**AC servo motor for machine-tool feed axes**

**Who and why**
- Builders of small lathes and milling machines need a motor that drives a ballscrew directly and reports its own absolute position.
- It must bolt onto mounts they already make. No holding brake.

**Performance**
- 6 N m continuous at stall, 18 N m for one second, top speed 3000 rpm
- At least 4 N m continuous at 3000 rpm
- Runs from a 200 V class amplifier: 10 A continuous, 30 A peak
- Shaft load 690 N across the middle of the taper and 200 N along the shaft, either way; bearing life at least 10,000 h at 3000 rpm
- Position: 65,536 counts a turn. Turns are still counted with the supply off, from the machine's 6 V battery, at 0.5 mA or less
- Winding overheating is reported to the control

**Must fit**
- Flange 130 mm square, pilot 110 h7 and 6 mm high, four M8 screws on a 145 mm circle
- Shaft end 58 mm long: 1:10 taper, 16 mm at the large end, 28 mm long; M10 x 1.25 thread; 5 mm Woodruff key
- MS3102 receptacles: size 18 with 4 pins for power, size 20 with 17 pins for signals, both on the same side

**Limits**
- At most 275 mm behind the mounting face
- No wider than the flange; at most 110 mm from the shaft axis on the connector side, cable plugs not counted
- At most 15 kg

**Environment**
- Coolant splash, IP65, 0 to 40 °C

**Volume and cost**
- 20,000 a year
- Factory cost up to €190, position feedback included

**Who makes it**
- Our own motor works. Nothing may be machined once assembly has started, and new tooling must pay for itself within two years.

---

## What the shaft load and the torque ask for

The load acts 32 mm ahead of the flange face. With bearing centres at 16.5 and 171 mm behind it, the front bearing carries 690 × 203 / 154.5 = 907 N, plus about 18 N of rotor weight. An outward pull of 200 N adds to the 70 N of the rear bearing's spring washer.

At 6 N m, a rotor 75 mm across and 109 mm long works at 6 / (2 × 0.00048 m³) = 6.2 kPa of shear; the peak is three times that. This is modest, so the length limit leaves room for cheap magnets.

## Main choices

| Question | Taken | Rejected, and why |
|---|---|---|
| Outer wall | The stator stack itself, between two brackets | Stack in an aluminium housing: one more large casting, and a joint in the heat's path |
| Magnets | Ferrite plates standing like spokes | Neodymium: shorter, but the cost aim rules it out while 275 mm is allowed. Ferrite arcs on the surface: the gap field stays below their own 0.37 T when warm, so the stack grows, and they need a binding |
| Front bearing seat | Steel holder | Seat in the aluminium bracket: 65 K warmer, it opens about 0.035 mm and frees a ring that is 0.01 mm tight |
| Position sensor | Optical unit with its own bearings | Disc on the motor shaft: the reticle lies 0.5 mm from the glass, and the unit could not be calibrated or exchanged as a whole |

The length adds up as front bracket 34, stack 109, rear bracket 49, encoder base 3, cap 55: 250 mm.

## A stack that is also the frame

The sheets are octagons, 126 mm across flats, which leaves the corners for four M5 tie bolts. At 3 N m each pulls about 3 / (0.2 × 0.005) = 3 kN. Together they hold 12,000 × 0.1 × 0.06 = 72 N m by friction, against 18.

Nothing may be machined afterwards, so the stack alone squares the brackets. The die turns it 90° after each sheet to cancel the strip's wedge, and it is pressed square on a mandrel. Two pins in each end locate a bracket: one in a round hole, one in a slot pointing at the first.

There are 36 slots to eight poles. That gives 72 weak cogging steps a turn, where 24 slots would give 24 strong ones. Each of 36 coils has seven turns of three 0.85 mm wires, 1.7 mm² in all. Stall current is 9.6 A, or 5.6 A/mm²; in 1.42 kg of hot copper that makes about 120 W, which leaves through the stack's painted faces and the brackets.

## Holding ferrite spokes at 3000 rpm

Two magnet faces of 18.5 mm feed each 29.5 mm of pole pitch, which concentrates the flux 1.25 times before leakage. The gap is 0.6 mm. I estimate 0.63 N m/A with warm magnets, still to be tested.

A steel rod through each laminated pole is pressed into a plate at either end. The plates and a slotted disc at mid-length are stainless, because magnetic steel would bridge north and south poles. One pole, its rod and its share of magnet pull outward with about 830 N; the disc supports the rods in the middle.

All torque passes through the plates' press fits, 0.07 mm tight. Half of 18 N m needs only 16 MPa on the front plate and 22 MPa on the rear one, at a friction of 0.12.

## Shaft, bearings and the large seal

At the keyseat the shaft is 14.6 mm thick, less a slot 4.5 mm deep. 18 N m there gives 18,000 / 532 mm³ = 34 MPa of shear. The 690 N bends the shaft most where it widens behind the taper: 690 × 18 / 437 mm³ = 28 MPa. Even tripled for notches, both stay below C45's fatigue limits, about 180 MPa in shear and 300 MPa in bending.

The front bearing is a 6205, located both ways. Its equivalent load is 0.56 × 925 + 1.87 × 270 = 1,020 N, so its life is (14.0 / 1.02)³ million turns, about 14,000 h. A 6005 on the same shaft would fall short of 10,000 h. The rear 6203 floats.

Six M4 screws draw the holder against the front bracket from outside. An 80 mm seal covers them all, so no screw needs a seal of its own.

## Position, with and without supply

A glass disc carries tracks of 127, 128 and 112 lines. Their phase differences pick the line, and 128 lines × 512 steps give 65,536 counts. A cross-slot coupling with sprung tongues takes up misalignment without play.

On battery, emitter and detector are switched on for 80 µs, 125 times a second: 26 mA × 1 %, plus 0.16 mA for charging and sleep, makes 0.42 mA.

## Pieces, materials and processes

| Pieces | Material | Process, and what it asks |
|---|---|---|
| Brackets, encoder base | Aluminium A380 | Die-cast: at least 1° of draft, even walls, stock where it is machined. The rear bracket's die has a slide for the receptacle |
| Stator and pole sheets | M400-50A, 0.5 mm | Progressive dies that interlock the sheets; the end sheets are pierced in the same dies |
| Slot liners, wedges, strips, separators | PET film faced with fleece, 0.25 mm | Folded, rolled or die-cut from the reel |
| Shaft, bearing holder | C45 | Turned; the shaft also milled, hardened under the seal and ground |
| Rotor rods; stack pins | C45; 23MnB4 | Wire, ground; the pins headed and knurled |
| Rotor plates, middle disc, bearing spacer | Stainless 304 | Stamped; the plates then bored, reamed and tapped |
| Encoder shaft, disc hub | Stainless 303 | Turned from bar |
| Cap, dust ring; lead guard | PBT-GF30; its V0 grade | Moulded with draft |
| Coupling; reticle frame | Bearing-grade PEEK (listed as PPSU); PC | Moulded |
| Shipping covers | LDPE | Moulded |
| Two boards | FR4 | Etched and populated |
| Label | PET | Die-cut |

Bought: magnets, wire, bearings, circlips, seals, receptacles, glass, lens, thermostat and screws.

## Leads that never move

Three 2.5 mm² leads run from the rear end turns to the power receptacle, in loops long enough to lift it for soldering. A funnel on the bracket's hub keeps the slack off the rotor. The earth lead is screwed to the rear bracket.

A thermostat on the end turns opens at 140 °C. Its pair reaches the encoder through a small jack that mates as the encoder goes on, and the main board reports it.

## Assembly and service

1. Stack, pins, insulation, winding, varnish.
2. Rear bracket, power receptacle, leads stowed.
3. Rotor built, impregnated, balanced with screws in tapped holes, then magnetised. Bearings, holder and front bracket join it.
4. The rotor goes in from the front on a guide; then tie bolts and seal.
5. Coupling, then the calibrated encoder with its cap, held by four M4 screws.
6. The encoder is told its zero.

An encoder exchange repeats the last two steps.

## Check against the brief

- **6 N m at stall, within 10 A:** 9.6 A estimated; to be tested, with the temperature rise.
- **18 N m, within 30 A:** 29 A estimated, but only up to about 2500 rpm; above that the voltage runs out. Whether the peak is needed up to 3000 rpm is still to be asked of the buyer: fewer turns would give it, but at more than 30 A. To be tested, with the magnets' resistance to demagnetising when cold.
- **4 N m at 3000 rpm:** 4.5 N m at 7.5 A and 132 V estimated; to be tested.
- **Shaft load and bearing life:** met by calculation, about 14,000 h at the front bearing.
- **65,536 counts:** provided for; accuracy to be tested.
- **Battery 0.5 mA:** met by the sum, 0.42 mA.
- **Overheating reported:** provided for. There is one thermostat, and at standstill another phase may be the hottest, so its response is to be tested; if it lags, each phase needs its own.
- **Flange, shaft end, receptacles:** met: 130 mm, pilot 109.98 × 6 mm, 9 mm holes on 145; 58 mm long, 1:10 taper 16 × 28 mm, M10 x 1.25, 5 mm key; MS3102 18-10P and 20-29P, both on top.
- **275 mm behind the face:** met, 250.
- **Width; 110 mm from the axis:** met, 130 and 97 with the shipping covers on, cable plugs not counted.
- **15 kg:** met, 13.
- **IP65, 0 to 40 °C:** to be tested. Varnish and paint must seal the sheets' edges; O-rings, gaskets and liquid gasket seal the joints.
- **€190, and tooling paid back in two years:** not costed. Ferrite, the missing housing and shared dies serve it, but pieces, labour and tools must be priced at 20,000 a year before release.
- **No machining after assembly starts:** met; balancing uses screws.

Weak spots still open:
- The cap is only about 0.85 mm thick inside its O-ring groove at the corners; a mould trial must show that it fills.
- An elastic sum puts the rotor plates' bores past the yield of 304. Either the fit is made lighter, or the grip left when hot is worked out past yield; then it needs a torque test.
- The main board may reach 95 °C, so it needs 125 °C chips, and the 105 °C emitter has little margin: its own heating must be worked out.

design.py (build123d, millimetres) builds the pieces and their assembly, and ends with product, the parts list, where each made piece names the folder of its shop programs. Its other words: bodies: what moves as one, the first standing still; joins: how the copies of a body hold; joints: a tree, each at 0 in the pose drawn; flexible: thin and springy; cables: drawn only; order: each copy with the way it comes from, and how far; show: about six seconds of the product at work; stands: false if it is held, hung or bolted down; mounted: what a wall, door or bench holds; part_of: the larger machine; in_place: wound, tied or threaded where it sits; yearly: how many are made in a year; spec: the ratings, loads, sizes and flows of such a product; drives: what moves each axis; tools: tool points with their payload; tolerances: datums, sizes and fits that matter, by piece. Part 1 of 3:

FILE: design.py
"""AC servo motor: 6 N m, 3000 rpm, 130 flange, taper shaft, absolute optical encoder.

Pieces are built with the motor's axis along their own z, pointing to the rear, and y up.
Names that end in _X are distances from the flange face.
"""
import math

from build123d import *

# Flange and shaft end: 130 flange, pilot 110 h7, four M8 screws on a 145 circle, 1:10 taper of 16
FLANGE, FLANGE_T, FLANGE_CORNER_D = 130, 6, 165
AXIS_HEIGHT = FLANGE / 2
LIP, LIP_T, LIP_SWELL_R = 127, 2.5, 6.3
PILOT_D, PILOT_H, PILOT_RELIEF_W, PILOT_RELIEF = 109.98, 6, 3, 0.2
MOUNT_CIRCLE, MOUNT_D, MOUNT_BOSS_D, MOUNT_BOSS_H, MOUNT_WEB = 145, 9, 18.5, 12, 10
SHAFT_OUT, TAPER_D, TAPER_L, TAPER = 58, 16, 28, 1 / 10
NUT_THREAD, NUT_PITCH, NUT_L, RELIEF_D, RELIEF_W = 10, 1.25, 12, 8.2, 2
TAPER_X = NUT_L - SHAFT_OUT
FLARE_X, FLARE_R, LAND_X, LAND_D = -17, 20, -5, 24
KEY_W, KEY_H, KEY_D, KEY_PROUD, KEYSEAT_W = 5, 6.5, 16, 2, 4.98  # Woodruff key ISO 3912 5 x 6.5 x 16, seat P9
KEY_X = TAPER_X + TAPER_L / 2
KEY_TOP = (TAPER_D - TAPER * TAPER_L / 2) / 2 + KEY_PROUD
KEY_CENTRE = KEY_TOP - KEY_H + KEY_D / 2
CENTRE_D = 5
REAR_CENTRE_D = 10  # wide enough to run on a centre after slotting
SHAFT_TURN, NUT_TURN, WASHER_TURN = 105, 27, 15
LOCK_WASHER, LOCK_WASHER_H = (16, 2.5), 3.6  # DIN 7980: outside, section

# Body
FLATS, CORNER_R = 126, 3
FRONT_L, STACK_L, REAR_L = 34, 109, 49
STACK_X, REAR_X = FRONT_L, FRONT_L + STACK_L
TIE_CIRCLE, TIE_TURN, PIN_TURN = 127, 22.5, 67.5
TIE_D, TIE_HEAD_D, TIE_SEAT = 5.5, 9, 5.6
TIE_L, TIE_THREAD, TIE_LEAD, TIE_TAP, TIE_DRILL = 150, 22, 3, 14.5, 17
PIN_CIRCLE, PIN_HOLE, PIN_DEPTH, PIN_BOSS_D, REAM_STOCK, REAM_ROOM = 129, 4, 7, 7.5, 0.2, 0.8
PIN_D, PIN_L, PIN_PROUD, PIN_CHAMFER, PIN_SLIP_HOLE = 4.02, 16, 5.5, 0.5, 4.03  # the centring pin is tight in the rear bracket; the front one draws off for service
PIN_SLOT_W, PIN_SLOT_L = 4.06, 4.6  # the clocking pin lies in a slot that points at the centring pin
LABEL, LABEL_T, LABEL_R, LABEL_X = 49, 0.2, 2, 114.5

# Die castings
DRAFT, CORE_DRAFT, STOCK, BREAK = 1, 2, 0.5, 0.3
ROOM_FLATS, ROOM_DRAFT, TIE_BOSS_D, RIB_T = 120, 1.3, 9.5, 3.5
FRONT_FLOOR, POCKET_FLOOR, POCKET_D, FRONT_HUB_D, FRONT_HUB_END = 5.5, -0.5, 104, 87, 11
REAR_PARTING, PARTING_BEAD = 30, 0.2
REAR_FLOOR = 44.5
REAR_HUB_D, REAR_HUB_START, REAR_RIB_START, REAR_THROAT_D, CAP_BOSS_D, CAP_BOSS_START = 47, 20, 37, 35, 14.5, 34.5
REAR_HUB_TAPER, GUARD_D, GUARD_START, GUARD_T, GUARD_GRIP, GUARD_BORE = 0.8, 77, 13, 1.5, 6, 42
CORNER_CORE_D, CORNER_CORE_END = 5.2, 23  # cores out the corners behind the tie bolts
NOTCH_CIRCLE, NOTCH_R, NOTCH_START, NOTCH_WALL, NOTCH_PAD_H = 131, 7.5, 41, 3.5, 2
POWER_BOSS, POWER_BOSS_TOP, POWER_BOSS_R, POWER_BOSS_BLEND, POWER_HOLE = 33.5, 73, 2, 1.5, 26.5
EARTH_R, EARTH_TURN, EARTH_BOSS_D, EARTH_SEAT, EARTH_TAP, EARTH_DRILL = 34, 45, 10, 35, 8.5, 10.5  # the seat stays bare of paint
EARTH_WASHER, LUG_T, LUG_REACH, LUG_TUBE_D = (7, 1.2), 1.6, 14, 4.2
LEAD_HOLE_R, LEAD_HOLE_D, JACK_D, JACK_COLLAR, JACK_PIN = 44.4, 5, 4.95, (6.2, 1.5), (2.5, 4)  # the thermostat's way into the encoder
JACK_PLUG_D, JACK_PLUG_L, JACK_PLUG_NOSE = 5.5, 6, (3.2, 1.2)
RING_CORD, GROOVE_W, GROOVE_DEPTH, BASE_RING, CAP_RING = 2, 2.7, 1.55, 105, 106  # O-rings
RING_STRETCH = 1.2  # each ring is stretched over its groove's inner wall, and stays there when the joint is open
BASE_GROOVE_R, CAP_GROOVE_R = ((ring + RING_STRETCH + GROOVE_W) / 2 for ring in (BASE_RING, CAP_RING))

# Stator
# The die gauges the strip and stacks by height, not by count: the stator to 109 +-0.25 under load, a pole pack to 53.5 +0/-0.5
SHEET_T, INTERLOCK_H = 0.5, 0.25
STACK_INDEX = 90  # the die turns the stator's stack by this angle after each sheet, so that the strip's wedge cancels
INTERLOCK, INTERLOCK_CIRCLE, INTERLOCKS = (4, 3), 119, 8  # each lies along the flux
STATOR_SHEETS = round(STACK_L / SHEET_T)
BORE_D, SLOTS, TOOTH_W, SLOT_MOUTH, SLOT_SHOULDER, SLOT_END_R = 76.2, 36, 3.6, 2, 39.3, 2.6
SLOT_ANGLE = 360 / SLOTS
SLOT_LEAN = math.radians(SLOT_ANGLE / 2)
SLOT_END = (SLOT_END_R + TOOTH_W / 2) / math.sin(SLOT_LEAN)
SHEET_HOLE = 5.6
LINER_T, CUFF, WEDGE_LAP, WEDGE_R, STRIP_W = 0.25, 2, 2.5, 0.5, 4
LINER_START, FILM_L = SLOT_SHOULDER + 0.05, STACK_L + 2 * CUFF
COIL_SPAN, LAYER_R, LAYER_GAP, COIL_START = 4, 46.8, LINER_T + 0.02, SLOT_SHOULDER + LINER_T + 0.02
COIL_STRAIGHT, COIL_SWEEP, COIL_NOSE, COIL_SWELL, COIL_FLARE = 2.5, 11.5, 4.5, 1.2, 0.8
NOSE_INNER, NOSE_OUTER = COIL_START + COIL_FLARE - 0.1, SLOT_END + 2.1 + COIL_FLARE
END_TURN = COIL_STRAIGHT + COIL_SWEEP + COIL_NOSE
SEPARATOR_W, SEPARATOR_START, SEPARATOR_R, SEPARATOR_GAP = 8, 5.5, LAYER_R + COIL_FLARE - 0.15, 0.5
THERMOSTAT, THERMOSTAT_TURN, STAR_D, STAR_L, STAR_TURN = (7, 16, 3.5), -10, 7, 16, 290
POCKET_T, POCKET_LAP = 0.5, 6  # the thermostat's insulating pocket: its wall, and the creepage past the capsule's end

# Rotor
POLES, ROTOR_D, POLE_FACE_R, POLE_ROOT = 8, 75, 24, 14.7
MAGNET_T, MAGNET_W, MAGNET_L, MAGNET_R, MAGNET_PLAY, HOOK, POLE_LIP = 8, 18.5, 108, 16.2, 0.1, 1.2, 0.8
POLE_INTERLOCKS = [((21, 0), 0), ((34, 0), 0)]  # place, heading
PLATE_D, PLATE_T, PLATE_BORE, REAR_PLATE_BORE, PLATE_TIGHT, BARREL_D = 74, 5, 26, 22, 0.07, 25
BALANCE_CIRCLE, BALANCE_THREAD = 60, 6
ROD_CIRCLE, ROD_HOLE, ROD_D, ROD_L, ROD_CHAMFER = 56, 5.5, 5.52, STACK_L + 2 * PLATE_T, 0.5
DISC_D, DISC_T, DISC_BORE = 74.4, 2, BARREL_D + 0.2
HALF_STACK = (STACK_L - DISC_T) / 2
POLE_SHEETS = round(HALF_STACK / SHEET_T)

# Bearings (bore, outside, width, inner ring's outside) and their seats
FRONT_BEARING, REAR_BEARING, ENCODER_BEARING = (25, 52, 15, 33.6), (17, 40, 12, 24.4), (8, 22, 7, 12.5)
FRONT_BEARING_X, REAR_BEARING_X = 9, REAR_X + REAR_HUB_START + 2
SEAT_TIGHT, SPINDLE_TIGHT = 0.01, 0.005  # k6 on both shafts
HOLDER_BORE, REAR_BORE, BASE_BORE = FRONT_BEARING[1] - 0.01, REAR_BEARING[1] + 0.02, ENCODER_BEARING[1] + 0.02  # M6 holds; H7 lets a ring slide
# The rear washer is 3.55 high when free, 43 N/mm: 55 to 85 N over the 0.35 that stack and seats may stray each way
REAR_WAVE, ENCODER_WAVE = (39.6, 33.2, 0.5, 1.9), (21.6, 17.8, 0.3, 1.2)  # outside, inside, sheet, working height
REAR_SHOULDER = REAR_BEARING_X - REAR_X + REAR_BEARING[2] + REAR_WAVE[3]
BORE_CLIP_GROOVE, BORE_CLIP_SLOT, BORE_CLIP_T = 55, 2.15, 2  # DIN 472 52 x 2
SHAFT_CLIP_GROOVE, SHAFT_CLIP_SLOT, SHAFT_CLIP_T = 23.9, 1.3, 1.2  # DIN 471 25 x 1.2
COLLAR_D, NECK_D, STUB_D, LAND_END_X, SHAFT_END_X = 33, 21.5, 16, 3.5, 183
COLLAR_X, CORE_X, CORE_END_X = FRONT_BEARING_X + FRONT_BEARING[2], STACK_X - PLATE_T, REAR_X + PLATE_T + 2
HOLDER_X, HOLDER_SEAT_X, HOLDER_SEAT_D, HOLDER_END_X = 2.5, 6.5, 60, 26.5
HOLDER_D, HOLDER_THROAT_D, HOLDER_FLANGE_D, HOLDER_FLANGE_T = HOLDER_SEAT_D - 0.01, 45, 76, 6
HOLDER_CIRCLE, HOLDER_SCREWS, HOLDER_HOLE = 68, 6, 4.5
SEAL_D, SEAL_W, SEAL_TIGHT = 80, 8, 0.3

# Encoder; heights count from the seat of its base
BASE_X = REAR_X + REAR_L
BASE_FLATS, BASE_T, LUG_R, LUG_CIRCLE = 121, 3, 4.5, 122
BASE_PILOT_D, BASE_PILOT_H, BASE_PILOT_BORE = REAR_THROAT_D - 0.02, 5, 28
BASE_THROAT_D, BASE_SHOULDER, BASE_HUB_D, DECK = 18, 2.5, 29, 18
WALL_D, WALL_BORE, WALL_STEP, WALL_GAP = 80.6, 76, 2.5, 12
SPIGOT_D, SPIGOT_BORE, SPIGOT_H = 100, 96, 3
POST_CIRCLE, POST_D, POST_TAP, POST_DRILL = 73, 7, 10, 12
SLOT_W, SLOT_DEPTH, SLOT_LEAD, COUPLING_T, COUPLING_PLAY = 4, 5.5, 0.8, 2, 0.6
TONGUE_L, TONGUE_H, LEAF_T, LEAF_SLIT, LEAF_CLEAR, LEAF_PRESS = 14, 5.4, 1.15, 1, 0.1, 0.15
BEAD_SPAN, BEAD_L, BEAD_WINDOW, SHUT_OFF = 10, 2.5, 1.3, 3.5  # the beads' cores lean by this angle where they shut on the mould's other half
HEAD_Z = SHAFT_END_X + COUPLING_T + 2 * COUPLING_PLAY - BASE_X
HEAD_END, SPINDLE_STEP_D, SPINDLE_END = 1.5, 11.5, 25.5
SPACER_D, SPACER_BORE, SPACER_T = 12, 8.1, ENCODER_WAVE[3]
SECOND_BEARING = BASE_SHOULDER + ENCODER_BEARING[2] + SPACER_T
HUB_Z, HUB_D, HUB_FLANGE_T, HUB_SPIGOT_D, HUB_END, HUB_BORE, HUB_SEAT_D = 18, 22, 2, 14, 25, 5, 5.03
GLASS_Z, GLASS_D, GLASS_T, GLASS_BORE = 22, 64, 1, HUB_SPIGOT_D + 0.04
# Three vernier tracks, from the outside in. 128 less 127 picks one of the 16 periods of 128 less 112, with 11 degrees of phase to spare; that picks the line, with 22
TRACK_R, TRACK_GAP, TRACK_LINES = 27, 3.5, (127, 128, 112)
RETICLE, RETICLE_T, RETICLE_PLAY = (12, 13), 0.7, 0.06
FRAME, FRAME_WINDOW, FRAME_T, FRAME_RIM, PEG_SPAN, PEG_HOLE, PEG_D, PEG_H = (18, 15.4), (10, 11), 1.2, 0.5, 15, 1.5, 1.45, 1.4
DUST_RING_D, DUST_RING_BORE, DUST_RING_LAP, BOARD_Z = 85, 81, 2, 37.5
EMITTER, LENS_D, LENS_T, LENS_EDGE, LENS_FOCUS, LENS_STOP_D = (2, 1.25, 0.8), 12, 5.8, 2, 7, 11.2  # the focus lies so far behind the lens's flat face
LENS_R = ((LENS_D / 2) ** 2 + (LENS_T - LENS_EDGE) ** 2) / (2 * (LENS_T - LENS_EDGE))
LENS_DROP, EMITTER_TUBE_D, EMITTER_TUBE_L = EMITTER[2] + LENS_FOCUS, 15.4, 12
BOARD_T, BOARD_D, BOARD_HOLE = 1.6, 84, 3.2
DETECTOR_OUTLINE = [(33, -12.5), (-33, -12.5), (-32, -20.5), (-23, -20.5), (-21, -23), (-21, -30), (-11, -37), (11, -37), (21, -30), (21, -23), (23, -20.5), (32, -20.5)]
DETECTOR_HOLES, DETECTOR_HOLE, DETECTOR_POST_D, DETECTOR_TAP, DETECTOR_DRILL = [(-28, -16.5), (28, -16.5)], 2.2, 5.5, 5.5, 7
PLUG_PITCH, SOCKET_H, PLUG_H = 1.25, 4.2, 7  # JST GH
SIGNAL_SOCKET, DETECTOR_SOCKET, THERMOSTAT_SOCKET, SENSOR_SOCKET = (-33, 0), (0, -35), (33, 0), (0, -32.5)

# Cap
CAP_X, CAP_L, CAP_FLATS, CAP_WALL, CAP_DRAFT = BASE_X + BASE_T, 55, 108.5, 3, 0.6
RIM_FLATS, RIM_T, RIM_BLEND, LUG_H, FLUTE_R = 122, 2.5, 1.2, 8, 8
CAP_ROOM_R = 9  # rounds the inside beside each flute, and leaves the O-ring's groove its inner wall
CAP_HOLE, CAP_TAP, CAP_DRILL, SLEEVE_D = 4.5, 10.5, 13, 6
PILOT_HOLE, BASE_SCREW_HOLE, PAD_SCREW_DEPTH, SIGNAL_HOLE_R = 2.3, 3.4, 14, 9
NECK_POCKET, NECK_POCKET_Y = (26, 2.2, 4.5), 58.3  # cores out the neck
PAD, PAD_Z, PAD_TOP, PAD_FOOT, NECK, SIGNAL_HOLE = 38, 22.5, 69, 61, 34, 29.5

# Receptacles MS3102 (flange, screw square, thread, rear shell) and their covers
POWER_SHELL, SIGNAL_SHELL = (34.9, 27, 28.6, 25.4), (38.1, 29.4, 31.75, 28.6)
SHELL_FLANGE_T, SHELL_H, SHELL_REAR, CUP_L, GASKET_T, GASKET_SET = 3.2, 19, 10, 6, 1, 0.8
POWER_PIN_SQUARE, POWER_TAP, POWER_DRILL = 6.6, 7.5, 9.5
COVER_WALL, COVER_PLAY, COVER_R, COVER_GRIP_L, COVER_TIGHT = 0.9, 0.5, 4.5, 7, 0.3
COVER_H = GASKET_SET + SHELL_FLANGE_T + SHELL_H + COVER_WALL
POWER_X, SIGNAL_X = REAR_X + REAR_PARTING, CAP_X + PAD_Z

UPWARD = (Align.CENTER, Align.CENTER, Align.MIN)
DOWNWARD = (Align.CENTER, Align.CENTER, Align.MAX)


def lean(height, angle=DRAFT):
    return height * math.tan(math.radians(angle))


def polar(radius, angle):
    return radius * math.cos(math.radians(angle)), radius * math.sin(math.radians(angle))


def circle_of(diameter, count, start=0):
    return [polar(diameter / 2, start + 360 * k / count) for k in range(count)]


def square_of(side):
    return [(side / 2 * a, side / 2 * b) for a, b in ((1, 1), (-1, 1), (-1, -1), (1, -1))]


def outline(corners, plane=Plane.XY):
    """A face through corners (u, v) or (u, v, radius)."""
    with BuildSketch() as shape:
        Polygon(*[corner[:2] for corner in corners], align=None)
        for u, v, radius in (corner for corner in corners if len(corner) == 3):
            fillet(shape.vertices().sort_by_distance((u, v, 0))[0], radius)
    face = shape.face()
    return plane * (face if face.normal_at().Z > 0 else -face)


def half_section(corners):
    """A face through corners (radius, z), to be revolved."""
    return outline(corners, Plane.XZ)


def octagon(flats, corner, z, bites=()):
    """The body's outline at height z, less round bites (places, radius)."""
    with BuildSketch(Plane.XY.offset(z)) as shape:
        RegularPolygon(flats / 2, 8, major_radius=False, rotation=22.5)
        for places, radius in bites:
            with Locations(*places):
                Circle(radius, mode=Mode.SUBTRACT)
        if corner:
            fillet(shape.vertices(), corner)
    return shape.sketch


def drafted(face, height, angle):
    """A prism that narrows as it leaves its face, upward or downward."""
    face = face.faces()[0]
    return Solid.extrude_taper(face if height > 0 else -face, face.normal_at() * height, angle)


def ribs(inner, outer, z, height, count=8, start=22.5):
    """Radial ribs that stand on z."""
    rib = drafted(outline([(inner, -RIB_T / 2), (outer, -RIB_T / 2), (outer, RIB_T / 2), (inner, RIB_T / 2)], Plane.XY.offset(z)), height, CORE_DRAFT)
    return [rib.rotate(Axis.Z, start + 360 * k / count) for k in range(count)]


def post(diameter, height, angle=CORE_DRAFT):
    """A drafted post that has this diameter at its tip, z = 0, and stands on z = -height."""
    foot, tip = diameter / 2 + lean(abs(height), angle), diameter / 2
    return Solid.make_cone(foot, tip, abs(height), Plane((0, 0, -height), z_dir=(0, 0, height)))


def tapped_hole(size, pitch, tap, drill):
    """A blind tapped hole that runs down from z = 0."""
    with BuildPart() as hole:
        Cylinder(size / 2, tap, align=DOWNWARD)
        Cylinder((size - pitch) / 2, drill, align=DOWNWARD)
    return hole.part


def core_pin(diameter, depth, angle=DRAFT):
    """A cored hole that has this diameter at z = 0 and narrows as it runs down, or up if depth is negative."""
    return Solid.make_cone(diameter / 2, diameter / 2 - lean(abs(depth), angle), abs(depth), Plane((0, 0, 0), z_dir=(0, 0, -depth)))


def pin_hole(diameter):
    """A blind reamed hole for a stack pin that runs down from z = 0."""
    with BuildPart() as hole:
        Cylinder(diameter / 2, PIN_DEPTH, align=DOWNWARD)
        Cylinder((PIN_HOLE - REAM_STOCK) / 2, PIN_DEPTH + REAM_ROOM, align=DOWNWARD)
        Cone(diameter / 2, diameter / 2 + BREAK, BREAK, align=DOWNWARD)
    return hole.part


def pin_slot():
    """A blind slot for a stack pin, in line with the other pin, that runs down from z = 0."""
    with BuildPart() as slot:
        with BuildSketch():
            SlotOverall(PIN_SLOT_L, PIN_SLOT_W, rotation=PIN_TURN)
        extrude(amount=-PIN_DEPTH)
        Cylinder((PIN_HOLE - REAM_STOCK) / 2, PIN_DEPTH + REAM_ROOM, align=DOWNWARD)
        with BuildSketch():
            SlotOverall(PIN_SLOT_L + 2 * BREAK, PIN_SLOT_W + 2 * BREAK, rotation=PIN_TURN)
        extrude(amount=-BREAK, taper=45)
    return slot.part


def face_rim(part, z):
    """The outer edge of a part's flat face at height z."""
    return max((face.outer_wire() for face in part.faces().filter_by(Plane.XY).filter_by_position(Axis.Z, z - 0.01, z + 0.01)), key=lambda rim: rim.length)


TIE_HOLES, PIN_HOLES = circle_of(TIE_CIRCLE, 4, TIE_TURN), circle_of(PIN_CIRCLE, 4, PIN_TURN)
MOUNT_HOLES = circle_of(MOUNT_CIRCLE, 4, 45)
CAP_HOLES, BASE_HOLES = circle_of(LUG_CIRCLE, 4, PIN_TURN), circle_of(LUG_CIRCLE, 4, TIE_TURN)
NOTCHES, POSTS, ROD_HOLES = circle_of(NOTCH_CIRCLE, 4, TIE_TURN), circle_of(POST_CIRCLE, 4, 45), circle_of(ROD_CIRCLE, POLES)
DOWELS = CENTRING_PIN, CLOCKING_PIN = PIN_HOLES[::2]
STATOR_INTERLOCKS = [(polar(INTERLOCK_CIRCLE / 2, turn), turn + 90) for turn in (TIE_TURN / 2 + 360 * k / INTERLOCKS for k in range(INTERLOCKS))]
HOLDER_HOLES, BALANCE_HOLES = circle_of(HOLDER_CIRCLE, HOLDER_SCREWS), circle_of(BALANCE_CIRCLE, POLES, 180 / POLES)
PEGS = [(-PEG_SPAN / 2, 0), (PEG_SPAN / 2, 0)]
EARTH = polar(EARTH_R, EARTH_TURN)
TONGUES = [Location((0, 0, 0), (180, 0, 0)), Location((0, 0, COUPLING_T), (0, 0, 90))]


def bracket_room(z, depth):
    """The hollow for the end turns, from a bracket's open end."""
    with BuildPart() as room:
        add(drafted(octagon(ROOM_FLATS, 3.5, z, [(TIE_HOLES, TIE_BOSS_D / 2), (PIN_HOLES, PIN_BOSS_D / 2)]), depth, ROOM_DRAFT))
        fillet(room.edges().group_by(Axis.Z)[-1 if depth > 0 else 0], 0.8)
    return room.part


def front_casting():
    root = FLATS + 2 * lean(FRONT_L - FLANGE_T)
    face = -PILOT_H - STOCK
    with BuildPart() as casting:
        with BuildSketch(Plane.XY.offset(LIP_T)) as plate:
            Rectangle(FLANGE, FLANGE)
            Circle(FLANGE_CORNER_D / 2, mode=Mode.INTERSECT)
            fillet(plate.vertices(), 2)
        extrude(amount=FLANGE_T - LIP_T, taper=3)
        fillet(casting.edges().group_by(Axis.Z)[-1], 0.8)
        with BuildSketch(Plane.XY.offset(LIP_T), mode=Mode.PRIVATE) as lip:
            Rectangle(LIP, LIP)
            Circle(FLANGE_CORNER_D / 2 - 0.2, mode=Mode.INTERSECT)
            with Locations(*TIE_HOLES):
                Circle(LIP_SWELL_R - 0.1)
        add(drafted(lip.sketch, -LIP_T - STOCK, 3))
        add(drafted(octagon(root, CORNER_R + 0.5, FLANGE_T), FRONT_L - FLANGE_T + STOCK, DRAFT))
        add(drafted(octagon(root + 2.6, CORNER_R + 1.8, FLANGE_T - 1), 2.5, 35))  # blend from flange to body
        with BuildPart(mode=Mode.PRIVATE) as boss:
            with BuildSketch(Plane.XY.offset(FLANGE_T - 1)):
                with Locations((MOUNT_CIRCLE / 2, 0)):
                    Circle(MOUNT_BOSS_D / 2)
                    Rectangle(MOUNT_BOSS_D, MOUNT_WEB, align=(Align.MAX, Align.CENTER))
            extrude(amount=MOUNT_BOSS_H - FLANGE_T + 1, taper=3)
            fillet(boss.edges().group_by(Axis.Z)[-1], 1.2)
        with PolarLocations(0, 4, 45):
            add(boss.part)
        revolve(half_section([(0, face), (PILOT_D / 2 + STOCK, face), (PILOT_D / 2 + STOCK + 0.3, 0), (0, 0)]), Axis.Z)
        add(bracket_room(FRONT_L + 1, FRONT_FLOOR - FRONT_L - 1), mode=Mode.SUBTRACT)
        revolve(half_section([(0, FRONT_FLOOR + 1), (POCKET_D / 2, FRONT_FLOOR + 1), (POCKET_D / 2 - 1, POCKET_FLOOR, 2),
                              (FRONT_HUB_D / 2 + 0.6, POCKET_FLOOR, 2), (FRONT_HUB_D / 2 + 0.4, FRONT_FLOOR - 1), (0, FRONT_FLOOR - 1)]), Axis.Z, mode=Mode.SUBTRACT)
        revolve(half_section([(0, FRONT_FLOOR - 1), (FRONT_HUB_D / 2 + 0.4, FRONT_FLOOR - 1), (FRONT_HUB_D / 2, FRONT_HUB_END + STOCK, 1), (0, FRONT_HUB_END + STOCK)]), Axis.Z)
        add(ribs(FRONT_HUB_D / 2 - 1, TIE_CIRCLE / 2 - 1.5, POCKET_FLOOR, FRONT_HUB_END - POCKET_FLOOR - 1))
        throat = HOLDER_SEAT_D / 2 - STOCK
        revolve(half_section([(0, face - 1), (SEAL_D / 2 - 0.3, face - 1), (SEAL_D / 2 - 0.8, HOLDER_SEAT_X - STOCK), (throat - 0.3, HOLDER_SEAT_X - STOCK),
                              (throat + 0.1, FRONT_HUB_END + 1), (0, FRONT_HUB_END + 1)]), Axis.Z, mode=Mode.SUBTRACT)
        with Locations(*[(x, y, -STOCK) for x, y in MOUNT_HOLES]):
            add(core_pin(MOUNT_D - STOCK, -MOUNT_BOSS_H - STOCK, CORE_DRAFT), mode=Mode.SUBTRACT)
        with Locations(*[(x, y, -STOCK) for x, y in TIE_HOLES]):
            add(core_pin(TIE_HEAD_D - 2 * STOCK, -TIE_SEAT), mode=Mode.SUBTRACT)
        with Locations(*[(x, y, FRONT_L + STOCK) for x, y in TIE_HOLES]):
            add(core_pin(TIE_D - STOCK, FRONT_L), mode=Mode.SUBTRACT)
    return casting.part


def make_front_bracket():
    with BuildPart() as bracket:
        add(front_casting())
        pilot, seal, seat = PILOT_D / 2, SEAL_D / 2, HOLDER_SEAT_D / 2
        revolve(half_section([(0, -10), (FLANGE, -10), (FLANGE, 0), (pilot + PILOT_RELIEF_W, 0), (pilot, PILOT_RELIEF), (pilot, 0.5 - PILOT_H), (pilot - 0.5, -PILOT_H), (seal + 0.3, -PILOT_H),
                              (seal, 0.8 - PILOT_H), (seal, HOLDER_SEAT_X), (seat, HOLDER_SEAT_X), (seat, FRONT_HUB_END - 0.5), (seat + 0.5, FRONT_HUB_END),
                              (FRONT_HUB_D / 2 + 2, FRONT_HUB_END), (FRONT_HUB_D / 2 + 2, FRONT_HUB_END + 1), (0, FRONT_HUB_END + 1)]), Axis.Z, mode=Mode.SUBTRACT)
        with Locations(*HOLDER_HOLES):
            Cylinder(HOLDER_HOLE / 2, FRONT_HUB_END, align=UPWARD, mode=Mode.SUBTRACT)
        with Locations((0, 0, FRONT_L)):
            Cylinder(FLANGE, 2, align=UPWARD, mode=Mode.SUBTRACT)
        with Locations(*MOUNT_HOLES):
            Cylinder(MOUNT_D / 2, MOUNT_BOSS_H, align=UPWARD, mode=Mode.SUBTRACT)
            Cone(MOUNT_D / 2 + BREAK, MOUNT_D / 2, BREAK, align=UPWARD, mode=Mode.SUBTRACT)
        with Locations(*TIE_HOLES):
            Cylinder(TIE_D / 2, FRONT_L, align=UPWARD, mode=Mode.SUBTRACT)
            Cylinder(TIE_HEAD_D / 2, TIE_SEAT, align=UPWARD, mode=Mode.SUBTRACT)
            Cone(TIE_HEAD_D / 2 + BREAK, TIE_HEAD_D / 2, BREAK, align=UPWARD, mode=Mode.SUBTRACT)
        with Locations((*CENTRING_PIN, FRONT_L)):
            add(pin_hole(PIN_SLIP_HOLE), mode=Mode.SUBTRACT)
        with Locations((*CLOCKING_PIN, FRONT_L)):
            add(pin_slot(), mode=Mode.SUBTRACT)
        chamfer(face_rim(bracket.part, 0).edges(), BREAK)
    return bracket.part


def rear_room():
    with BuildPart() as room:
        add(bracket_room(-1, REAR_FLOOR + 1))
        with Locations(*[(x, y, NOTCH_START - NOTCH_WALL) for x, y in NOTCHES]):
            add(post(2 * (NOTCH_R + NOTCH_WALL), NOTCH_START - NOTCH_WALL - REAR_L), mode=Mode.SUBTRACT)
        with Locations(*[(x, y, CAP_BOSS_START) for x, y in PIN_HOLES]):
            add(post(CAP_BOSS_D, CAP_BOSS_START - REAR_L), mode=Mode.SUBTRACT)
    return room.part


def power_hole():
    """The cored way from the power receptacle down into the rear bracket."""
    return Solid.make_cone(POWER_HOLE / 2 + lean(1, CORE_DRAFT), POWER_HOLE / 2 - lean(17, CORE_DRAFT), 18, Plane((0, POWER_BOSS_TOP + 1, REAR_PARTING), z_dir=(0, -1, 0)))


def rear_casting():
    waist = octagon(FLATS + 2 * lean(REAR_PARTING), CORNER_R + 0.5, REAR_PARTING)
    bead = octagon(FLATS + 2 * (lean(REAR_PARTING) + PARTING_BEAD), CORNER_R + 0.5 + PARTING_BEAD, REAR_PARTING)
    seat, throat = REAR_BEARING[1] / 2 - STOCK, REAR_THROAT_D / 2 - STOCK
    with BuildPart() as casting:
        add(drafted(waist, -REAR_PARTING - STOCK, DRAFT))
        add(drafted(waist, REAR_L - REAR_PARTING + STOCK, DRAFT))
        half, narrow = POWER_BOSS / 2, POWER_BOSS / 2 - lean(POWER_BOSS / 2)
        plan = [(half, 0), (narrow, half, POWER_BOSS_R), (-narrow, half, POWER_BOSS_R), (-half, 0), (-narrow, -half, POWER_BOSS_R), (narrow, -half, POWER_BOSS_R)]
        extrude(outline(plan, Plane((0, POWER_BOSS_TOP + STOCK, REAR_PARTING), (1, 0, 0), (0, -1, 0))), POWER_BOSS_TOP + STOCK - FLATS / 2 + 2)
        fillet(casting.edges(Select.NEW), POWER_BOSS_BLEND)
        for way in (1, -1):  # the seam that the die's parting leaves
            add(drafted(bead, way * 3 * PARTING_BEAD, 25))
        add(rear_room(), mode=Mode.SUBTRACT)
        with Locations(*[(x, y, NOTCH_START) for x, y in NOTCHES]):  # room for the heads of the encoder's own screws
            add(post(2 * NOTCH_R, -10), mode=Mode.SUBTRACT)
        with Locations(*[(x, y, NOTCH_START + NOTCH_PAD_H) for x, y in TIE_HOLES]):
            add(post(8, NOTCH_PAD_H + 0.5, 3))
        hub = REAR_HUB_D / 2
        revolve(half_section([(0, REAR_HUB_START), (hub, REAR_HUB_START, 1), (hub + REAR_HUB_TAPER, REAR_FLOOR, 2), (hub + 4, REAR_FLOOR), (hub + 4, REAR_FLOOR + 1), (0, REAR_FLOOR + 1)]), Axis.Z)
        add(ribs(hub - 1, NOTCH_CIRCLE / 2 - NOTCH_R - 1, REAR_FLOOR + 1, REAR_RIB_START - REAR_FLOOR - 1, 4, TIE_TURN))
        add(ribs(hub - 1, TIE_CIRCLE / 2 - 3, REAR_FLOOR + 1, REAR_RIB_START - REAR_FLOOR - 1, 4, PIN_TURN))
        with Locations((*EARTH, EARTH_SEAT)):
            add(post(EARTH_BOSS_D, EARTH_SEAT - REAR_FLOOR - 1))
        revolve(half_section([(0, REAR_HUB_START - 1), (seat + 0.2, REAR_HUB_START - 1), (seat - 0.4, REAR_SHOULDER - STOCK), (throat + 0.2, REAR_SHOULDER - STOCK),
                              (throat - 0.3, REAR_L + 1), (0, REAR_L + 1)]), Axis.Z, mode=Mode.SUBTRACT)
        add(power_hole(), mode=Mode.SUBTRACT)
        with Locations(*[(x, y, -STOCK) for x, y in TIE_HOLES]):
            add(core_pin(4, -TIE_TAP - STOCK), mode=Mode.SUBTRACT)
        with Locations(*[(x, y, NOTCH_START + NOTCH_PAD_H) for x, y in TIE_HOLES]):
            add(core_pin(CORNER_CORE_D, NOTCH_START + NOTCH_PAD_H - CORNER_CORE_END), mode=Mode.SUBTRACT)
        with Locations(*[(x, y, REAR_L + STOCK) for x, y in CAP_HOLES]):
            add(core_pin(3, 9), mode=Mode.SUBTRACT)
        with Locations((*EARTH, EARTH_SEAT)):
            add(core_pin(2.9, -8), mode=Mode.SUBTRACT)
    return casting.part


def make_rear_bracket():
    """The pins' hole and slot, the bearing's seat and the throat that centres the encoder are finished in one set-up."""
    top = Plane((0, POWER_BOSS_TOP, REAR_PARTING), (1, 0, 0), (0, 1, 0))
    seat, throat, groove = REAR_BORE / 2, REAR_THROAT_D / 2, BASE_GROOVE_R
    with BuildPart() as bracket:
        add(rear_casting())
        Cylinder(FLANGE, 2, align=DOWNWARD, mode=Mode.SUBTRACT)
        revolve(half_section([(0, REAR_HUB_START - 1), (seat + 1, REAR_HUB_START - 1), (seat, REAR_HUB_START + 1), (seat, REAR_SHOULDER), (0, REAR_SHOULDER)]), Axis.Z, mode=Mode.SUBTRACT)
        revolve(half_section([(0, REAR_SHOULDER - 1), (throat, REAR_SHOULDER - 1), (throat, REAR_L - 0.5), (throat + 0.5, REAR_L),
                              (groove - GROOVE_W / 2, REAR_L), (groove - GROOVE_W / 2, REAR_L - GROOVE_DEPTH), (groove + GROOVE_W / 2, REAR_L - GROOVE_DEPTH), (groove + GROOVE_W / 2, REAR_L),
                              (FLANGE, REAR_L), (FLANGE, REAR_L + 2), (0, REAR_L + 2)]), Axis.Z, mode=Mode.SUBTRACT)
        with Locations(*[Location((x, y, 0), (180, 0, 0)) for x, y in TIE_HOLES]):
            add(tapped_hole(5, 0.8, TIE_TAP, TIE_DRILL), mode=Mode.SUBTRACT)
            Cylinder(TIE_D / 2, TIE_LEAD, align=DOWNWARD, mode=Mode.SUBTRACT)
        with Locations(Location((*CENTRING_PIN, 0), (180, 0, 0))):
            add(pin_hole(PIN_HOLE), mode=Mode.SUBTRACT)
        with Locations(CLOCKING_PIN):
            add(pin_slot().mirror(Plane.XY), mode=Mode.SUBTRACT)
        chamfer(face_rim(bracket.part, REAR_L).edges(), BREAK)
        with Locations(Location((*EARTH, EARTH_SEAT), (180, 0, 0))):
            add(tapped_hole(4, 0.7, EARTH_TAP, EARTH_DRILL), mode=Mode.SUBTRACT)
        with Locations(*[(x, y, REAR_L) for x, y in CAP_HOLES]):
            add(tapped_hole(4, 0.7, CAP_TAP, CAP_DRILL), mode=Mode.SUBTRACT)
        with Locations((LEAD_HOLE_R, 0, REAR_L)):
            Cylinder(LEAD_HOLE_D / 2, REAR_L - REAR_FLOOR + 1, align=DOWNWARD, mode=Mode.SUBTRACT)
        with Locations(top):
            Box(2 * POWER_BOSS, 2 * POWER_BOSS, 2, align=UPWARD, mode=Mode.SUBTRACT)
            with Locations(*square_of(POWER_SHELL[1])):
                add(tapped_hole(3, 0.5, POWER_TAP, POWER_DRILL), mode=Mode.SUBTRACT)
    return bracket.part


def make_lead_guard():
    """A funnel on the rear bracket's hub: it reaches into the end turns, and keeps the leads' slack off the rotor."""
    hub, rim, back = REAR_HUB_D / 2 + 0.05, GUARD_D / 2, REAR_HUB_START - GUARD_T
    mouth, end = hub + REAR_HUB_TAPER * GUARD_GRIP / (REAR_FLOOR - REAR_HUB_START), REAR_HUB_START + GUARD_GRIP
    with BuildPart() as guard:
        revolve(half_section([(GUARD_BORE / 2, back), (hub + 1, back, 1), (rim - 0.5, GUARD_START), (rim, GUARD_START), (rim - 0.1, GUARD_START + GUARD_T), (mouth + GUARD_T + 0.2, REAR_HUB_START - 0.1, 1),
                              (mouth + GUARD_T, end), (mouth + BREAK, end), (mouth, end - BREAK), (hub, REAR_HUB_START), (GUARD_BORE / 2 + 0.1, REAR_HUB_START)]), Axis.Z)
    return guard.part


def slot_half(x, inset=0):
    """Half the width of a stator slot at x from the axis."""
    return x * math.tan(SLOT_LEAN) - (TOOTH_W / 2 + inset) / math.cos(SLOT_LEAN)


def slot_outline(start, inset=0):
    """A slot with parallel teeth beside it and a round end, from x = start."""
    radius = SLOT_END_R - inset
    touch = (SLOT_END - radius * math.sin(SLOT_LEAN), radius * math.cos(SLOT_LEAN))
    with BuildSketch() as slot:
        with BuildLine():
            Polyline(touch, (start, slot_half(start, inset)), (start, -slot_half(start, inset)), (touch[0], -touch[1]))
            ThreePointArc((touch[0], -touch[1]), (SLOT_END + radius, 0), touch)
        make_face()
    return slot.sketch


def interlock_faces(places):
    with BuildSketch(mode=Mode.PRIVATE) as faces:
        with Locations(*[Location(place, heading) for place, heading in places]):
            Rectangle(*INTERLOCK)
    return faces.sketch


def interlocked(end_sheet, places):
    """A sheet with half-sheared tabs where its stack's end sheet has holes. The die presses each tab into the next sheet's pit, bare edge on bare edge."""
    with BuildPart() as sheet:
        add(end_sheet)
        with BuildSketch(Plane.XY.offset(INTERLOCK_H)):
            add(interlock_faces(places))
        extrude(amount=SHEET_T)
    return sheet.part


def make_stator_end_sheet():
    with BuildPart() as sheet:
        with BuildSketch():
            add(octagon(FLATS, CORNER_R, 0))
            Circle(BORE_D / 2, mode=Mode.SUBTRACT)
            with PolarLocations(0, SLOTS):
                add(slot_outline(SLOT_SHOULDER), mode=Mode.SUBTRACT)
            with PolarLocations(SLOT_SHOULDER, SLOTS):
                Rectangle(4, SLOT_MOUTH, mode=Mode.SUBTRACT)
            with Locations(*TIE_HOLES):
                Circle(SHEET_HOLE / 2, mode=Mode.SUBTRACT)
            with Locations(*PIN_HOLES):
                Circle(PIN_HOLE / 2, mode=Mode.SUBTRACT)
            add(interlock_faces(STATOR_INTERLOCKS), mode=Mode.SUBTRACT)
        extrude(amount=SHEET_T)
    return sheet.part


def make_stator_sheet():
    return interlocked(make_stator_end_sheet(), STATOR_INTERLOCKS)


def make_slot_liner():
    with BuildPart() as liner:
        extrude(slot_outline(LINER_START), FILM_L, dir=(0, 0, 1))
        extrude(slot_outline(LINER_START - 1, LINER_T), FILM_L, dir=(0, 0, 1), mode=Mode.SUBTRACT)
    return liner.part


def wedge_outline(depth, end):
    """The wedge's section at a depth under its outer face, out to x = end."""
    floor, inset, radius = SLOT_SHOULDER + depth, LINER_T + 0.01 + depth, WEDGE_R - depth
    return [(end, slot_half(end, inset)), (floor, slot_half(floor, inset), radius), (floor, -slot_half(floor, inset), radius), (end, -slot_half(end, inset))]


def make_slot_wedge():
    """A folded cap that shuts the slot's mouth; its legs lap the liner, so that no wire faces bare iron."""
    with BuildPart() as wedge:
        extrude(outline(wedge_outline(0, SLOT_SHOULDER + WEDGE_LAP)), FILM_L)
        extrude(outline(wedge_outline(LINER_T, SLOT_SHOULDER + WEDGE_LAP + 1)), FILM_L, mode=Mode.SUBTRACT)
    return wedge.part


def make_layer_strip():
    """It parts the two coils in a slot."""
    with BuildPart() as strip:
        Box(FILM_L, STRIP_W, LINER_T, align=UPWARD)
    return strip.part


def make_phase_separator():
    with BuildPart() as band:
        Cylinder(SEPARATOR_R + LINER_T, SEPARATOR_W, align=UPWARD)
        Cylinder(SEPARATOR_R, SEPARATOR_W, align=UPWARD, mode=Mode.SUBTRACT)
        Box(2 * SEPARATOR_R, SEPARATOR_GAP, SEPARATOR_W, align=(Align.MIN, Align.CENTER, Align.MIN), mode=Mode.SUBTRACT)
    return band.part


def coil_section(outer, z, turn, swell):
    """One side of a coil, in the slot's inner or outer layer; in the end turns it spreads and leans outward."""
    inset = LINER_T + 0.01
    gap = LAYER_GAP / 2 + 0.2 * swell
    stations = (LAYER_R + gap, SLOT_END, SLOT_END + 2) if outer else (COIL_START, LAYER_R - gap)
    flank = [(x + COIL_FLARE * swell, (slot_half(x, inset) - 0.02 if COIL_START < x <= SLOT_END else 0.95) + COIL_SWELL * swell) for x in stations]
    return outline([*flank, *[(x, -y) for x, y in reversed(flank)]], Plane.XY.offset(z)).rotate(Axis.Z, turn)


def make_coil():
    """One lap coil about the middle of the stack, as the bundle of its seven turns"""
    span, end = COIL_SPAN * SLOT_ANGLE / 2, STACK_L / 2 + COIL_STRAIGHT
    steps = [(end, 1, 0), (end + 0.2 * COIL_SWEEP, 0.9, 1), (end + 0.6 * COIL_SWEEP, 0.45, 1), (end + COIL_SWEEP, 0, 1)]  # height, share of the span, swell
    steps = [(-z, share, swell) for z, share, swell in reversed(steps)] + steps
    with BuildPart() as coil:
        for layer, side in ((False, -1), (True, 1)):
            loft([coil_section(layer, z, side * span * share, swell) for z, share, swell in steps], ruled=True)
        for way in (1, -1):  # the noses, where the wires cross from one layer to the other
            foot, top = way * (end + COIL_SWEEP), way * (end + COIL_SWEEP + COIL_NOSE)
            extrude(outline([(NOSE_INNER, foot), (NOSE_OUTER, foot), (NOSE_OUTER, top, 4), (NOSE_INNER, top, 4)], Plane.XZ), 3, both=True)
    return coil.part


def beside_magnet(along, across):
    """A point of a pole sheet, measured along and across the magnet next to it."""
    turn = math.radians(180 / POLES)
    return along * math.cos(turn) + across * math.sin(turn), along * math.sin(turn) - across * math.cos(turn)


def pole_outline():
    """The corners of a pole sheet: a bulged face, two flanks for the magnets, a hook under each magnet and a lip over it."""
    flank, hook, lip, slope = (MAGNET_T + MAGNET_PLAY) / 2, MAGNET_R - MAGNET_PLAY / 2, MAGNET_R + MAGNET_W + MAGNET_PLAY / 2, math.radians(22)
    apex = ROTOR_D / 2 + POLE_FACE_R * (1 / math.cos(slope) - 1)
    (x0, y0), (x1, y1) = beside_magnet(0, flank - POLE_LIP), beside_magnet(1, flank - POLE_LIP)
    tip = (apex - x0 - y0 * math.tan(slope)) / (x1 - x0 + (y1 - y0) * math.tan(slope))
    side = [(*beside_magnet(tip, flank - POLE_LIP), 0.5), (*beside_magnet(lip, flank - POLE_LIP), 0.2), beside_magnet(lip, flank),
            beside_magnet(hook, flank), (*beside_magnet(hook, flank - HOOK), 0.3), (*beside_magnet(POLE_ROOT + 0.5, flank - HOOK), 0.3)]
    return [(apex, 0, POLE_FACE_R), *side, (POLE_ROOT + 0.8, 0, 12), *[(x, -y, *radius) for x, y, *radius in reversed(side)]]


def make_pole_end_sheet():
    with BuildPart() as sheet:
        extrude(outline(pole_outline()), SHEET_T)
        with Locations(ROD_HOLES[0]):
            Hole(SHEET_HOLE / 2)
        extrude(interlock_faces(POLE_INTERLOCKS), SHEET_T, mode=Mode.SUBTRACT)
    return sheet.part


def make_pole_sheet():
    return interlocked(make_pole_end_sheet(), POLE_INTERLOCKS)


def make_magnet():
    with BuildPart() as magnet:
        Box(MAGNET_W, MAGNET_T, MAGNET_L, align=(Align.MIN, Align.CENTER, Align.MIN))
        chamfer(magnet.edges(), BREAK)
    return magnet.part


def ground_rod(diameter, length, lead):
    with BuildPart() as rod:
        Cylinder(diameter / 2, length, align=UPWARD)
        chamfer(rod.edges().filter_by(GeomType.CIRCLE), lead)
    return rod.part


def make_rod():
    """Pressed in on a flat anvil, it ends flush with both plates."""
    return ground_rod(ROD_D, ROD_L, ROD_CHAMFER)


def make_stack_pin():
    """It centres or clocks a bracket on the stack, and earths the stack. Its knurl, 0.15 over size, bites into the sheets' bare edges, and is left plain"""
    return ground_rod(PIN_D, PIN_L, PIN_CHAMFER)


def rotor_plate(bore):
    """The tapped holes between the rods take the set screws that balance the rotor, 20 g mm each."""
    with BuildPart() as plate:
        Cylinder(PLATE_D / 2, PLATE_T, align=UPWARD)
        Hole(bore / 2)
        with Locations(*ROD_HOLES):
            Hole(ROD_HOLE / 2)
        chamfer(plate.edges().filter_by(GeomType.CIRCLE).filter_by(lambda edge: edge.radius < PLATE_D / 2 - 1), BREAK)
        with Locations(*BALANCE_HOLES):
            Hole(BALANCE_THREAD / 2)
    return plate.part


def make_end_plate():
    return rotor_plate(PLATE_BORE)


def make_rear_plate():
    return rotor_plate(REAR_PLATE_BORE)


def make_middle_disc():
    with BuildPart() as disc:
        with BuildSketch():
            Circle(DISC_D / 2)
            Circle(DISC_BORE / 2, mode=Mode.SUBTRACT)
            with Locations(*ROD_HOLES):
                Circle(SHEET_HOLE / 2, mode=Mode.SUBTRACT)
            with PolarLocations(MAGNET_R + MAGNET_W / 2, POLES, 180 / POLES):
                RectangleRounded(MAGNET_W + 2 * MAGNET_PLAY, MAGNET_T + 2 * MAGNET_PLAY, 0.5, mode=Mode.SUBTRACT)
        extrude(amount=DISC_T)
    return disc.part


def centre_depth(diameter):
    return diameter / 2 / math.tan(math.radians(30))


def coupling_slot():
    """A slot along x for one of the coupling's tongues, with its lead-in; it runs down from z = 0."""
    half = SLOT_W / 2
    side = [(half + SLOT_LEAD, 0), (half, -SLOT_LEAD), (half, -SLOT_DEPTH)]
    with BuildPart() as slot:
        extrude(outline([*side, *[(-y, z) for y, z in reversed(side)]], Plane.YZ), STUB_D, both=True)
    return slot.part

def make_shaft():
    """Each rotor plate has a short seat and a shoulder of its own; the shoulders set the plates' distance."""
    thread, small, big = NUT_THREAD / 2, (TAPER_D - TAPER * TAPER_L) / 2, TAPER_D / 2
    front, rear = (FRONT_BEARING[0] + SEAT_TIGHT) / 2, (REAR_BEARING[0] + SEAT_TIGHT) / 2
    core, barrel, tail = (PLATE_BORE + PLATE_TIGHT) / 2, BARREL_D / 2, (REAR_PLATE_BORE + PLATE_TIGHT) / 2
    seat_end = REAR_BEARING_X + REAR_BEARING[2] + 1
    with BuildPart() as shaft:
        with BuildSketch(Plane.XZ):
            with BuildLine():
                Polyline((0, centre_depth(CENTRE_D) - SHAFT_OUT), (CENTRE_D / 2, -SHAFT_OUT), (thread - 1, -SHAFT_OUT), (thread, 1 - SHAFT_OUT), (thread, TAPER_X - RELIEF_W), (RELIEF_D / 2, TAPER_X - RELIEF_W),
                         (RELIEF_D / 2, TAPER_X), (small, TAPER_X), (big, TAPER_X + TAPER_L), (big, FLARE_X))
                RadiusArc((big, FLARE_X), (LAND_D / 2, LAND_X), FLARE_R)
                Polyline((LAND_D / 2, LAND_X), (LAND_D / 2, LAND_END_X), (front, LAND_END_X + 1), (front, FRONT_BEARING_X - SHAFT_CLIP_SLOT),
                         (SHAFT_CLIP_GROOVE / 2, FRONT_BEARING_X - SHAFT_CLIP_SLOT), (SHAFT_CLIP_GROOVE / 2, FRONT_BEARING_X), (front, FRONT_BEARING_X), (front, COLLAR_X),
                         (COLLAR_D / 2, COLLAR_X), (COLLAR_D / 2, CORE_X), (core, CORE_X), (core, STACK_X), (barrel, STACK_X + 1.5), (barrel, REAR_X), (tail, REAR_X), (tail, CORE_END_X - 1), (NECK_D / 2, CORE_END_X),
                         (NECK_D / 2, REAR_BEARING_X), (rear, REAR_BEARING_X), (rear, seat_end - 0.8), (STUB_D / 2, seat_end), (STUB_D / 2, SHAFT_END_X - 0.5),
                         (STUB_D / 2 - 0.5, SHAFT_END_X), (REAR_CENTRE_D / 2, SHAFT_END_X), (0, SHAFT_END_X - centre_depth(REAR_CENTRE_D)), (0, centre_depth(CENTRE_D) - SHAFT_OUT))
            make_face()
        revolve(axis=Axis.Z)
        with Locations(Location((KEY_CENTRE, 0, KEY_X), (90, 0, 0))):
            Cylinder(KEY_D / 2, KEYSEAT_W, mode=Mode.SUBTRACT)
        with Locations((0, 0, SHAFT_END_X)):  # drives the encoder's coupling
            add(coupling_slot(), mode=Mode.SUBTRACT)
    return shaft.part


def make_bearing_holder():
    """Its spigot centres it in the front bracket, and six screws draw its flange against the bracket's web."""
    hub, rim, bore = HOLDER_D / 2, HOLDER_FLANGE_D / 2, HOLDER_BORE / 2
    back, groove = FRONT_HUB_END + HOLDER_FLANGE_T, FRONT_BEARING_X - BORE_CLIP_SLOT
    with BuildPart() as holder:
        revolve(half_section([(bore + 0.5, HOLDER_X), (hub - 0.5, HOLDER_X), (hub, HOLDER_X + 0.5), (hub, FRONT_HUB_END), (rim - BREAK, FRONT_HUB_END), (rim, FRONT_HUB_END + BREAK),
                              (rim, back - 0.8), (rim - 0.8, back), (hub, back, 1), (hub, HOLDER_END_X - 0.5), (hub - 0.5, HOLDER_END_X),
                              (HOLDER_THROAT_D / 2, HOLDER_END_X), (HOLDER_THROAT_D / 2, COLLAR_X), (bore, COLLAR_X), (bore, FRONT_BEARING_X), (BORE_CLIP_GROOVE / 2, FRONT_BEARING_X),
                              (BORE_CLIP_GROOVE / 2, groove), (bore, groove), (bore, HOLDER_X + 0.5)]), Axis.Z)
        with Locations(*HOLDER_HOLES):  # M4
            Hole(4 / 2)
    return holder.part


def bead_taper(low, high):
    """A bead of the coupling and its core, seen across the tongue: both narrow from the disc to the tip."""
    foot, top = (BEAD_L / 2 - lean(z, SHUT_OFF) for z in (low, high))
    return outline([(-foot, low), (foot, low), (top, high), (-top, high)], Plane.XZ)


def bead_cores(top):
    """The mould's cores that reach through the coupling's disc, up to top, and form the beads of its tongue on +z."""
    face, foot = SLOT_W / 2 - LEAF_CLEAR, -COUPLING_T
    with BuildPart(mode=Mode.PRIVATE) as core:
        extrude(outline([(face, top), (face, foot), *[(face + BEAD_WINDOW - lean(z, SHUT_OFF), z) for z in (foot, top)]], Plane.YZ), BEAD_L, both=True)
        extrude(bead_taper(foot, top), SLOT_W, both=True, mode=Mode.INTERSECT)
    return [Pos(x, 0) * core.part for x in (-BEAD_SPAN / 2, BEAD_SPAN / 2)]


def make_coupling():
    """The cross between the two slotted shaft ends.

    Each tongue is slit into a stiff rib and a sprung leaf. The leaf's two beads press the rib on its slot's flank with 20 N, and follow as they wear:
    there is no play up to 140 N mm, and the encoder takes 40 at peak acceleration. The lead-ins find a slot that stands 11 degrees off.
    """
    flank, nose, end, slope = SLOT_W / 2, TONGUE_H - SLOT_LEAD, TONGUE_L / 2, lean(TONGUE_H, CAP_DRAFT)
    face, bead = flank - LEAF_CLEAR, flank + LEAF_PRESS
    back, slit = face - LEAF_T, face - LEAF_T - LEAF_SLIT
    tip = [(back + 0.6, TONGUE_H), (back + slope, TONGUE_H), (back, 0), (face, 0)]
    with BuildPart(mode=Mode.PRIVATE) as ramp:
        extrude(outline([*tip, (bead, nose - 0.2), (bead, nose)], Plane.YZ), BEAD_L, both=True)
        extrude(bead_taper(0, TONGUE_H), SLOT_W, both=True, mode=Mode.INTERSECT)
    with BuildPart(mode=Mode.PRIVATE) as tongue:
        extrude(outline([(-flank, 0), (slit, 0), (slit - slope, TONGUE_H), (SLOT_LEAD - flank, TONGUE_H), (slope - flank, nose)], Plane.YZ), end, both=True)
        extrude(outline([*tip, (face - slope, nose)], Plane.YZ), end, both=True)
        with GridLocations(BEAD_SPAN, 0, 2, 1):
            add(ramp.part)
        extrude(outline([(-end, 0), (end, 0), (end - slope, TONGUE_H), (slope - end, TONGUE_H)], Plane.XZ), SLOT_W, both=True, mode=Mode.INTERSECT)
    with BuildPart() as coupling:
        Cylinder(STUB_D / 2, COUPLING_T, align=UPWARD)
        windows = bead_cores(0)
        with Locations(*TONGUES):
            add(tongue.part)
            add(windows, mode=Mode.SUBTRACT)
    return coupling.part


def base_casting():
    top, face = DECK + STOCK, -STOCK
    pilot, hub, wall, bore = BASE_PILOT_D / 2 + STOCK, BASE_HUB_D / 2, WALL_D / 2 + 0.3, ENCODER_BEARING[1] / 2 - STOCK
    with BuildPart() as casting:
        add(drafted(octagon(BASE_FLATS, LUG_R, face), BASE_T + STOCK, 3))
        revolve(half_section([(pilot + 0.2, face), (pilot - 0.1, -BASE_PILOT_H), (BASE_PILOT_BORE / 2 + 0.3, -BASE_PILOT_H), (BASE_PILOT_BORE / 2, face)]), Axis.Z)
        revolve(half_section([(0, 1), (hub + 3, 1), (hub + 3, BASE_T), (hub + 0.5, BASE_T, 1.5), (hub, top), (0, top)]), Axis.Z)
        revolve(half_section([(WALL_BORE / 2 - 0.6, BASE_T), (wall + 0.4, BASE_T), (wall, top), (WALL_BORE / 2, top)]), Axis.Z)
        extrude(outline([(-WALL_GAP / 2 + 0.5, BASE_T), (WALL_GAP / 2 - 0.5, BASE_T), (WALL_GAP / 2 + 0.1, top + 1), (-WALL_GAP / 2 - 0.1, top + 1)], Plane.XZ.offset(WALL_BORE / 2 - 3)), 8, mode=Mode.SUBTRACT)
        revolve(half_section([(SPIGOT_BORE / 2 - 0.2, BASE_T), (SPIGOT_D / 2, BASE_T), (SPIGOT_D / 2 - 0.2, BASE_T + SPIGOT_H, 0.6), (SPIGOT_BORE / 2, BASE_T + SPIGOT_H, 0.6)]), Axis.Z)
        with Locations(*[(x, y, top) for x, y in POSTS]):
            add(post(POST_D, top - BASE_T, 1.5))
        with Locations(*[(x, y, top) for x, y in DETECTOR_HOLES]):
            add(post(DETECTOR_POST_D, top - BASE_T, 1.5))
        add(ribs(hub - 1, WALL_BORE / 2 + 1, BASE_T - 0.5, 5, 4, 0)[:3])
        revolve(half_section([(0, face), (BASE_THROAT_D / 2 - 0.6, face), (BASE_THROAT_D / 2 - 0.4, BASE_SHOULDER + STOCK), (bore - 0.4, BASE_SHOULDER + STOCK), (bore + 0.2, top), (0, top)]), Axis.Z, mode=Mode.SUBTRACT)
    return casting.part


def make_encoder_base():
    pilot, bore, wall = BASE_PILOT_D / 2, BASE_BORE / 2, WALL_D / 2
    with BuildPart() as base:
        add(base_casting())
        revolve(half_section([(pilot - 1.5, -BASE_PILOT_H - 1), (FLANGE, -BASE_PILOT_H - 1), (FLANGE, 0), (pilot, 0), (pilot, 0.5 - BASE_PILOT_H)]), Axis.Z, mode=Mode.SUBTRACT)
        revolve(half_section([(0, -1), (BASE_THROAT_D / 2, -1), (BASE_THROAT_D / 2, BASE_SHOULDER), (bore, BASE_SHOULDER), (bore, DECK - 0.3), (bore + 0.3, DECK), (wall - 0.3, DECK), (wall, DECK - 0.3),
                              (wall, DECK - WALL_STEP), (wall + 2, DECK - WALL_STEP), (wall + 2, DECK + 1), (0, DECK + 1)]), Axis.Z, mode=Mode.SUBTRACT)
        with Locations(*CAP_HOLES):
            Hole(CAP_HOLE / 2)
        with Locations(*BASE_HOLES):
            Hole(BASE_SCREW_HOLE / 2)
        with Locations((LEAD_HOLE_R, 0)):
            Hole(LEAD_HOLE_D / 2)
        with Locations(*[(x, y, DECK) for x, y in POSTS]):
            add(tapped_hole(3, 0.5, POST_TAP, POST_DRILL), mode=Mode.SUBTRACT)
        with Locations(*[(x, y, DECK) for x, y in DETECTOR_HOLES]):
            add(tapped_hole(2, 0.4, DETECTOR_TAP, DETECTOR_DRILL), mode=Mode.SUBTRACT)
    return base.part


def make_encoder_shaft():
    """The first bearing stops on the step behind the head, the second on the spacer, and the disc's hub on a shoulder of its own."""
    head, step, seat, tip = STUB_D / 2, SPINDLE_STEP_D / 2, (ENCODER_BEARING[0] + SPINDLE_TIGHT) / 2, HUB_SEAT_D / 2
    with BuildPart() as shaft:
        revolve(half_section([(0, HEAD_Z), (head - 0.3, HEAD_Z), (head, HEAD_Z + 0.3), (head, HEAD_END), (step, HEAD_END), (step, BASE_SHOULDER), (seat, BASE_SHOULDER),
                              (seat, HUB_Z - BREAK), (seat - BREAK, HUB_Z), (tip, HUB_Z), (tip, SPINDLE_END - 0.5), (tip - 0.5, SPINDLE_END), (0, SPINDLE_END)]), Axis.Z)
        with Locations(Location((0, 0, HEAD_Z), (180, 0, 90))):
            add(coupling_slot(), mode=Mode.SUBTRACT)
    return shaft.part


def make_bearing_spacer():
    """Between the encoder's inner rings; it sets the height of the wave washer between the outer ones."""
    with BuildPart() as spacer:
        Cylinder(SPACER_D / 2, SPACER_T, align=UPWARD)
        Hole(SPACER_BORE / 2)
    return spacer.part
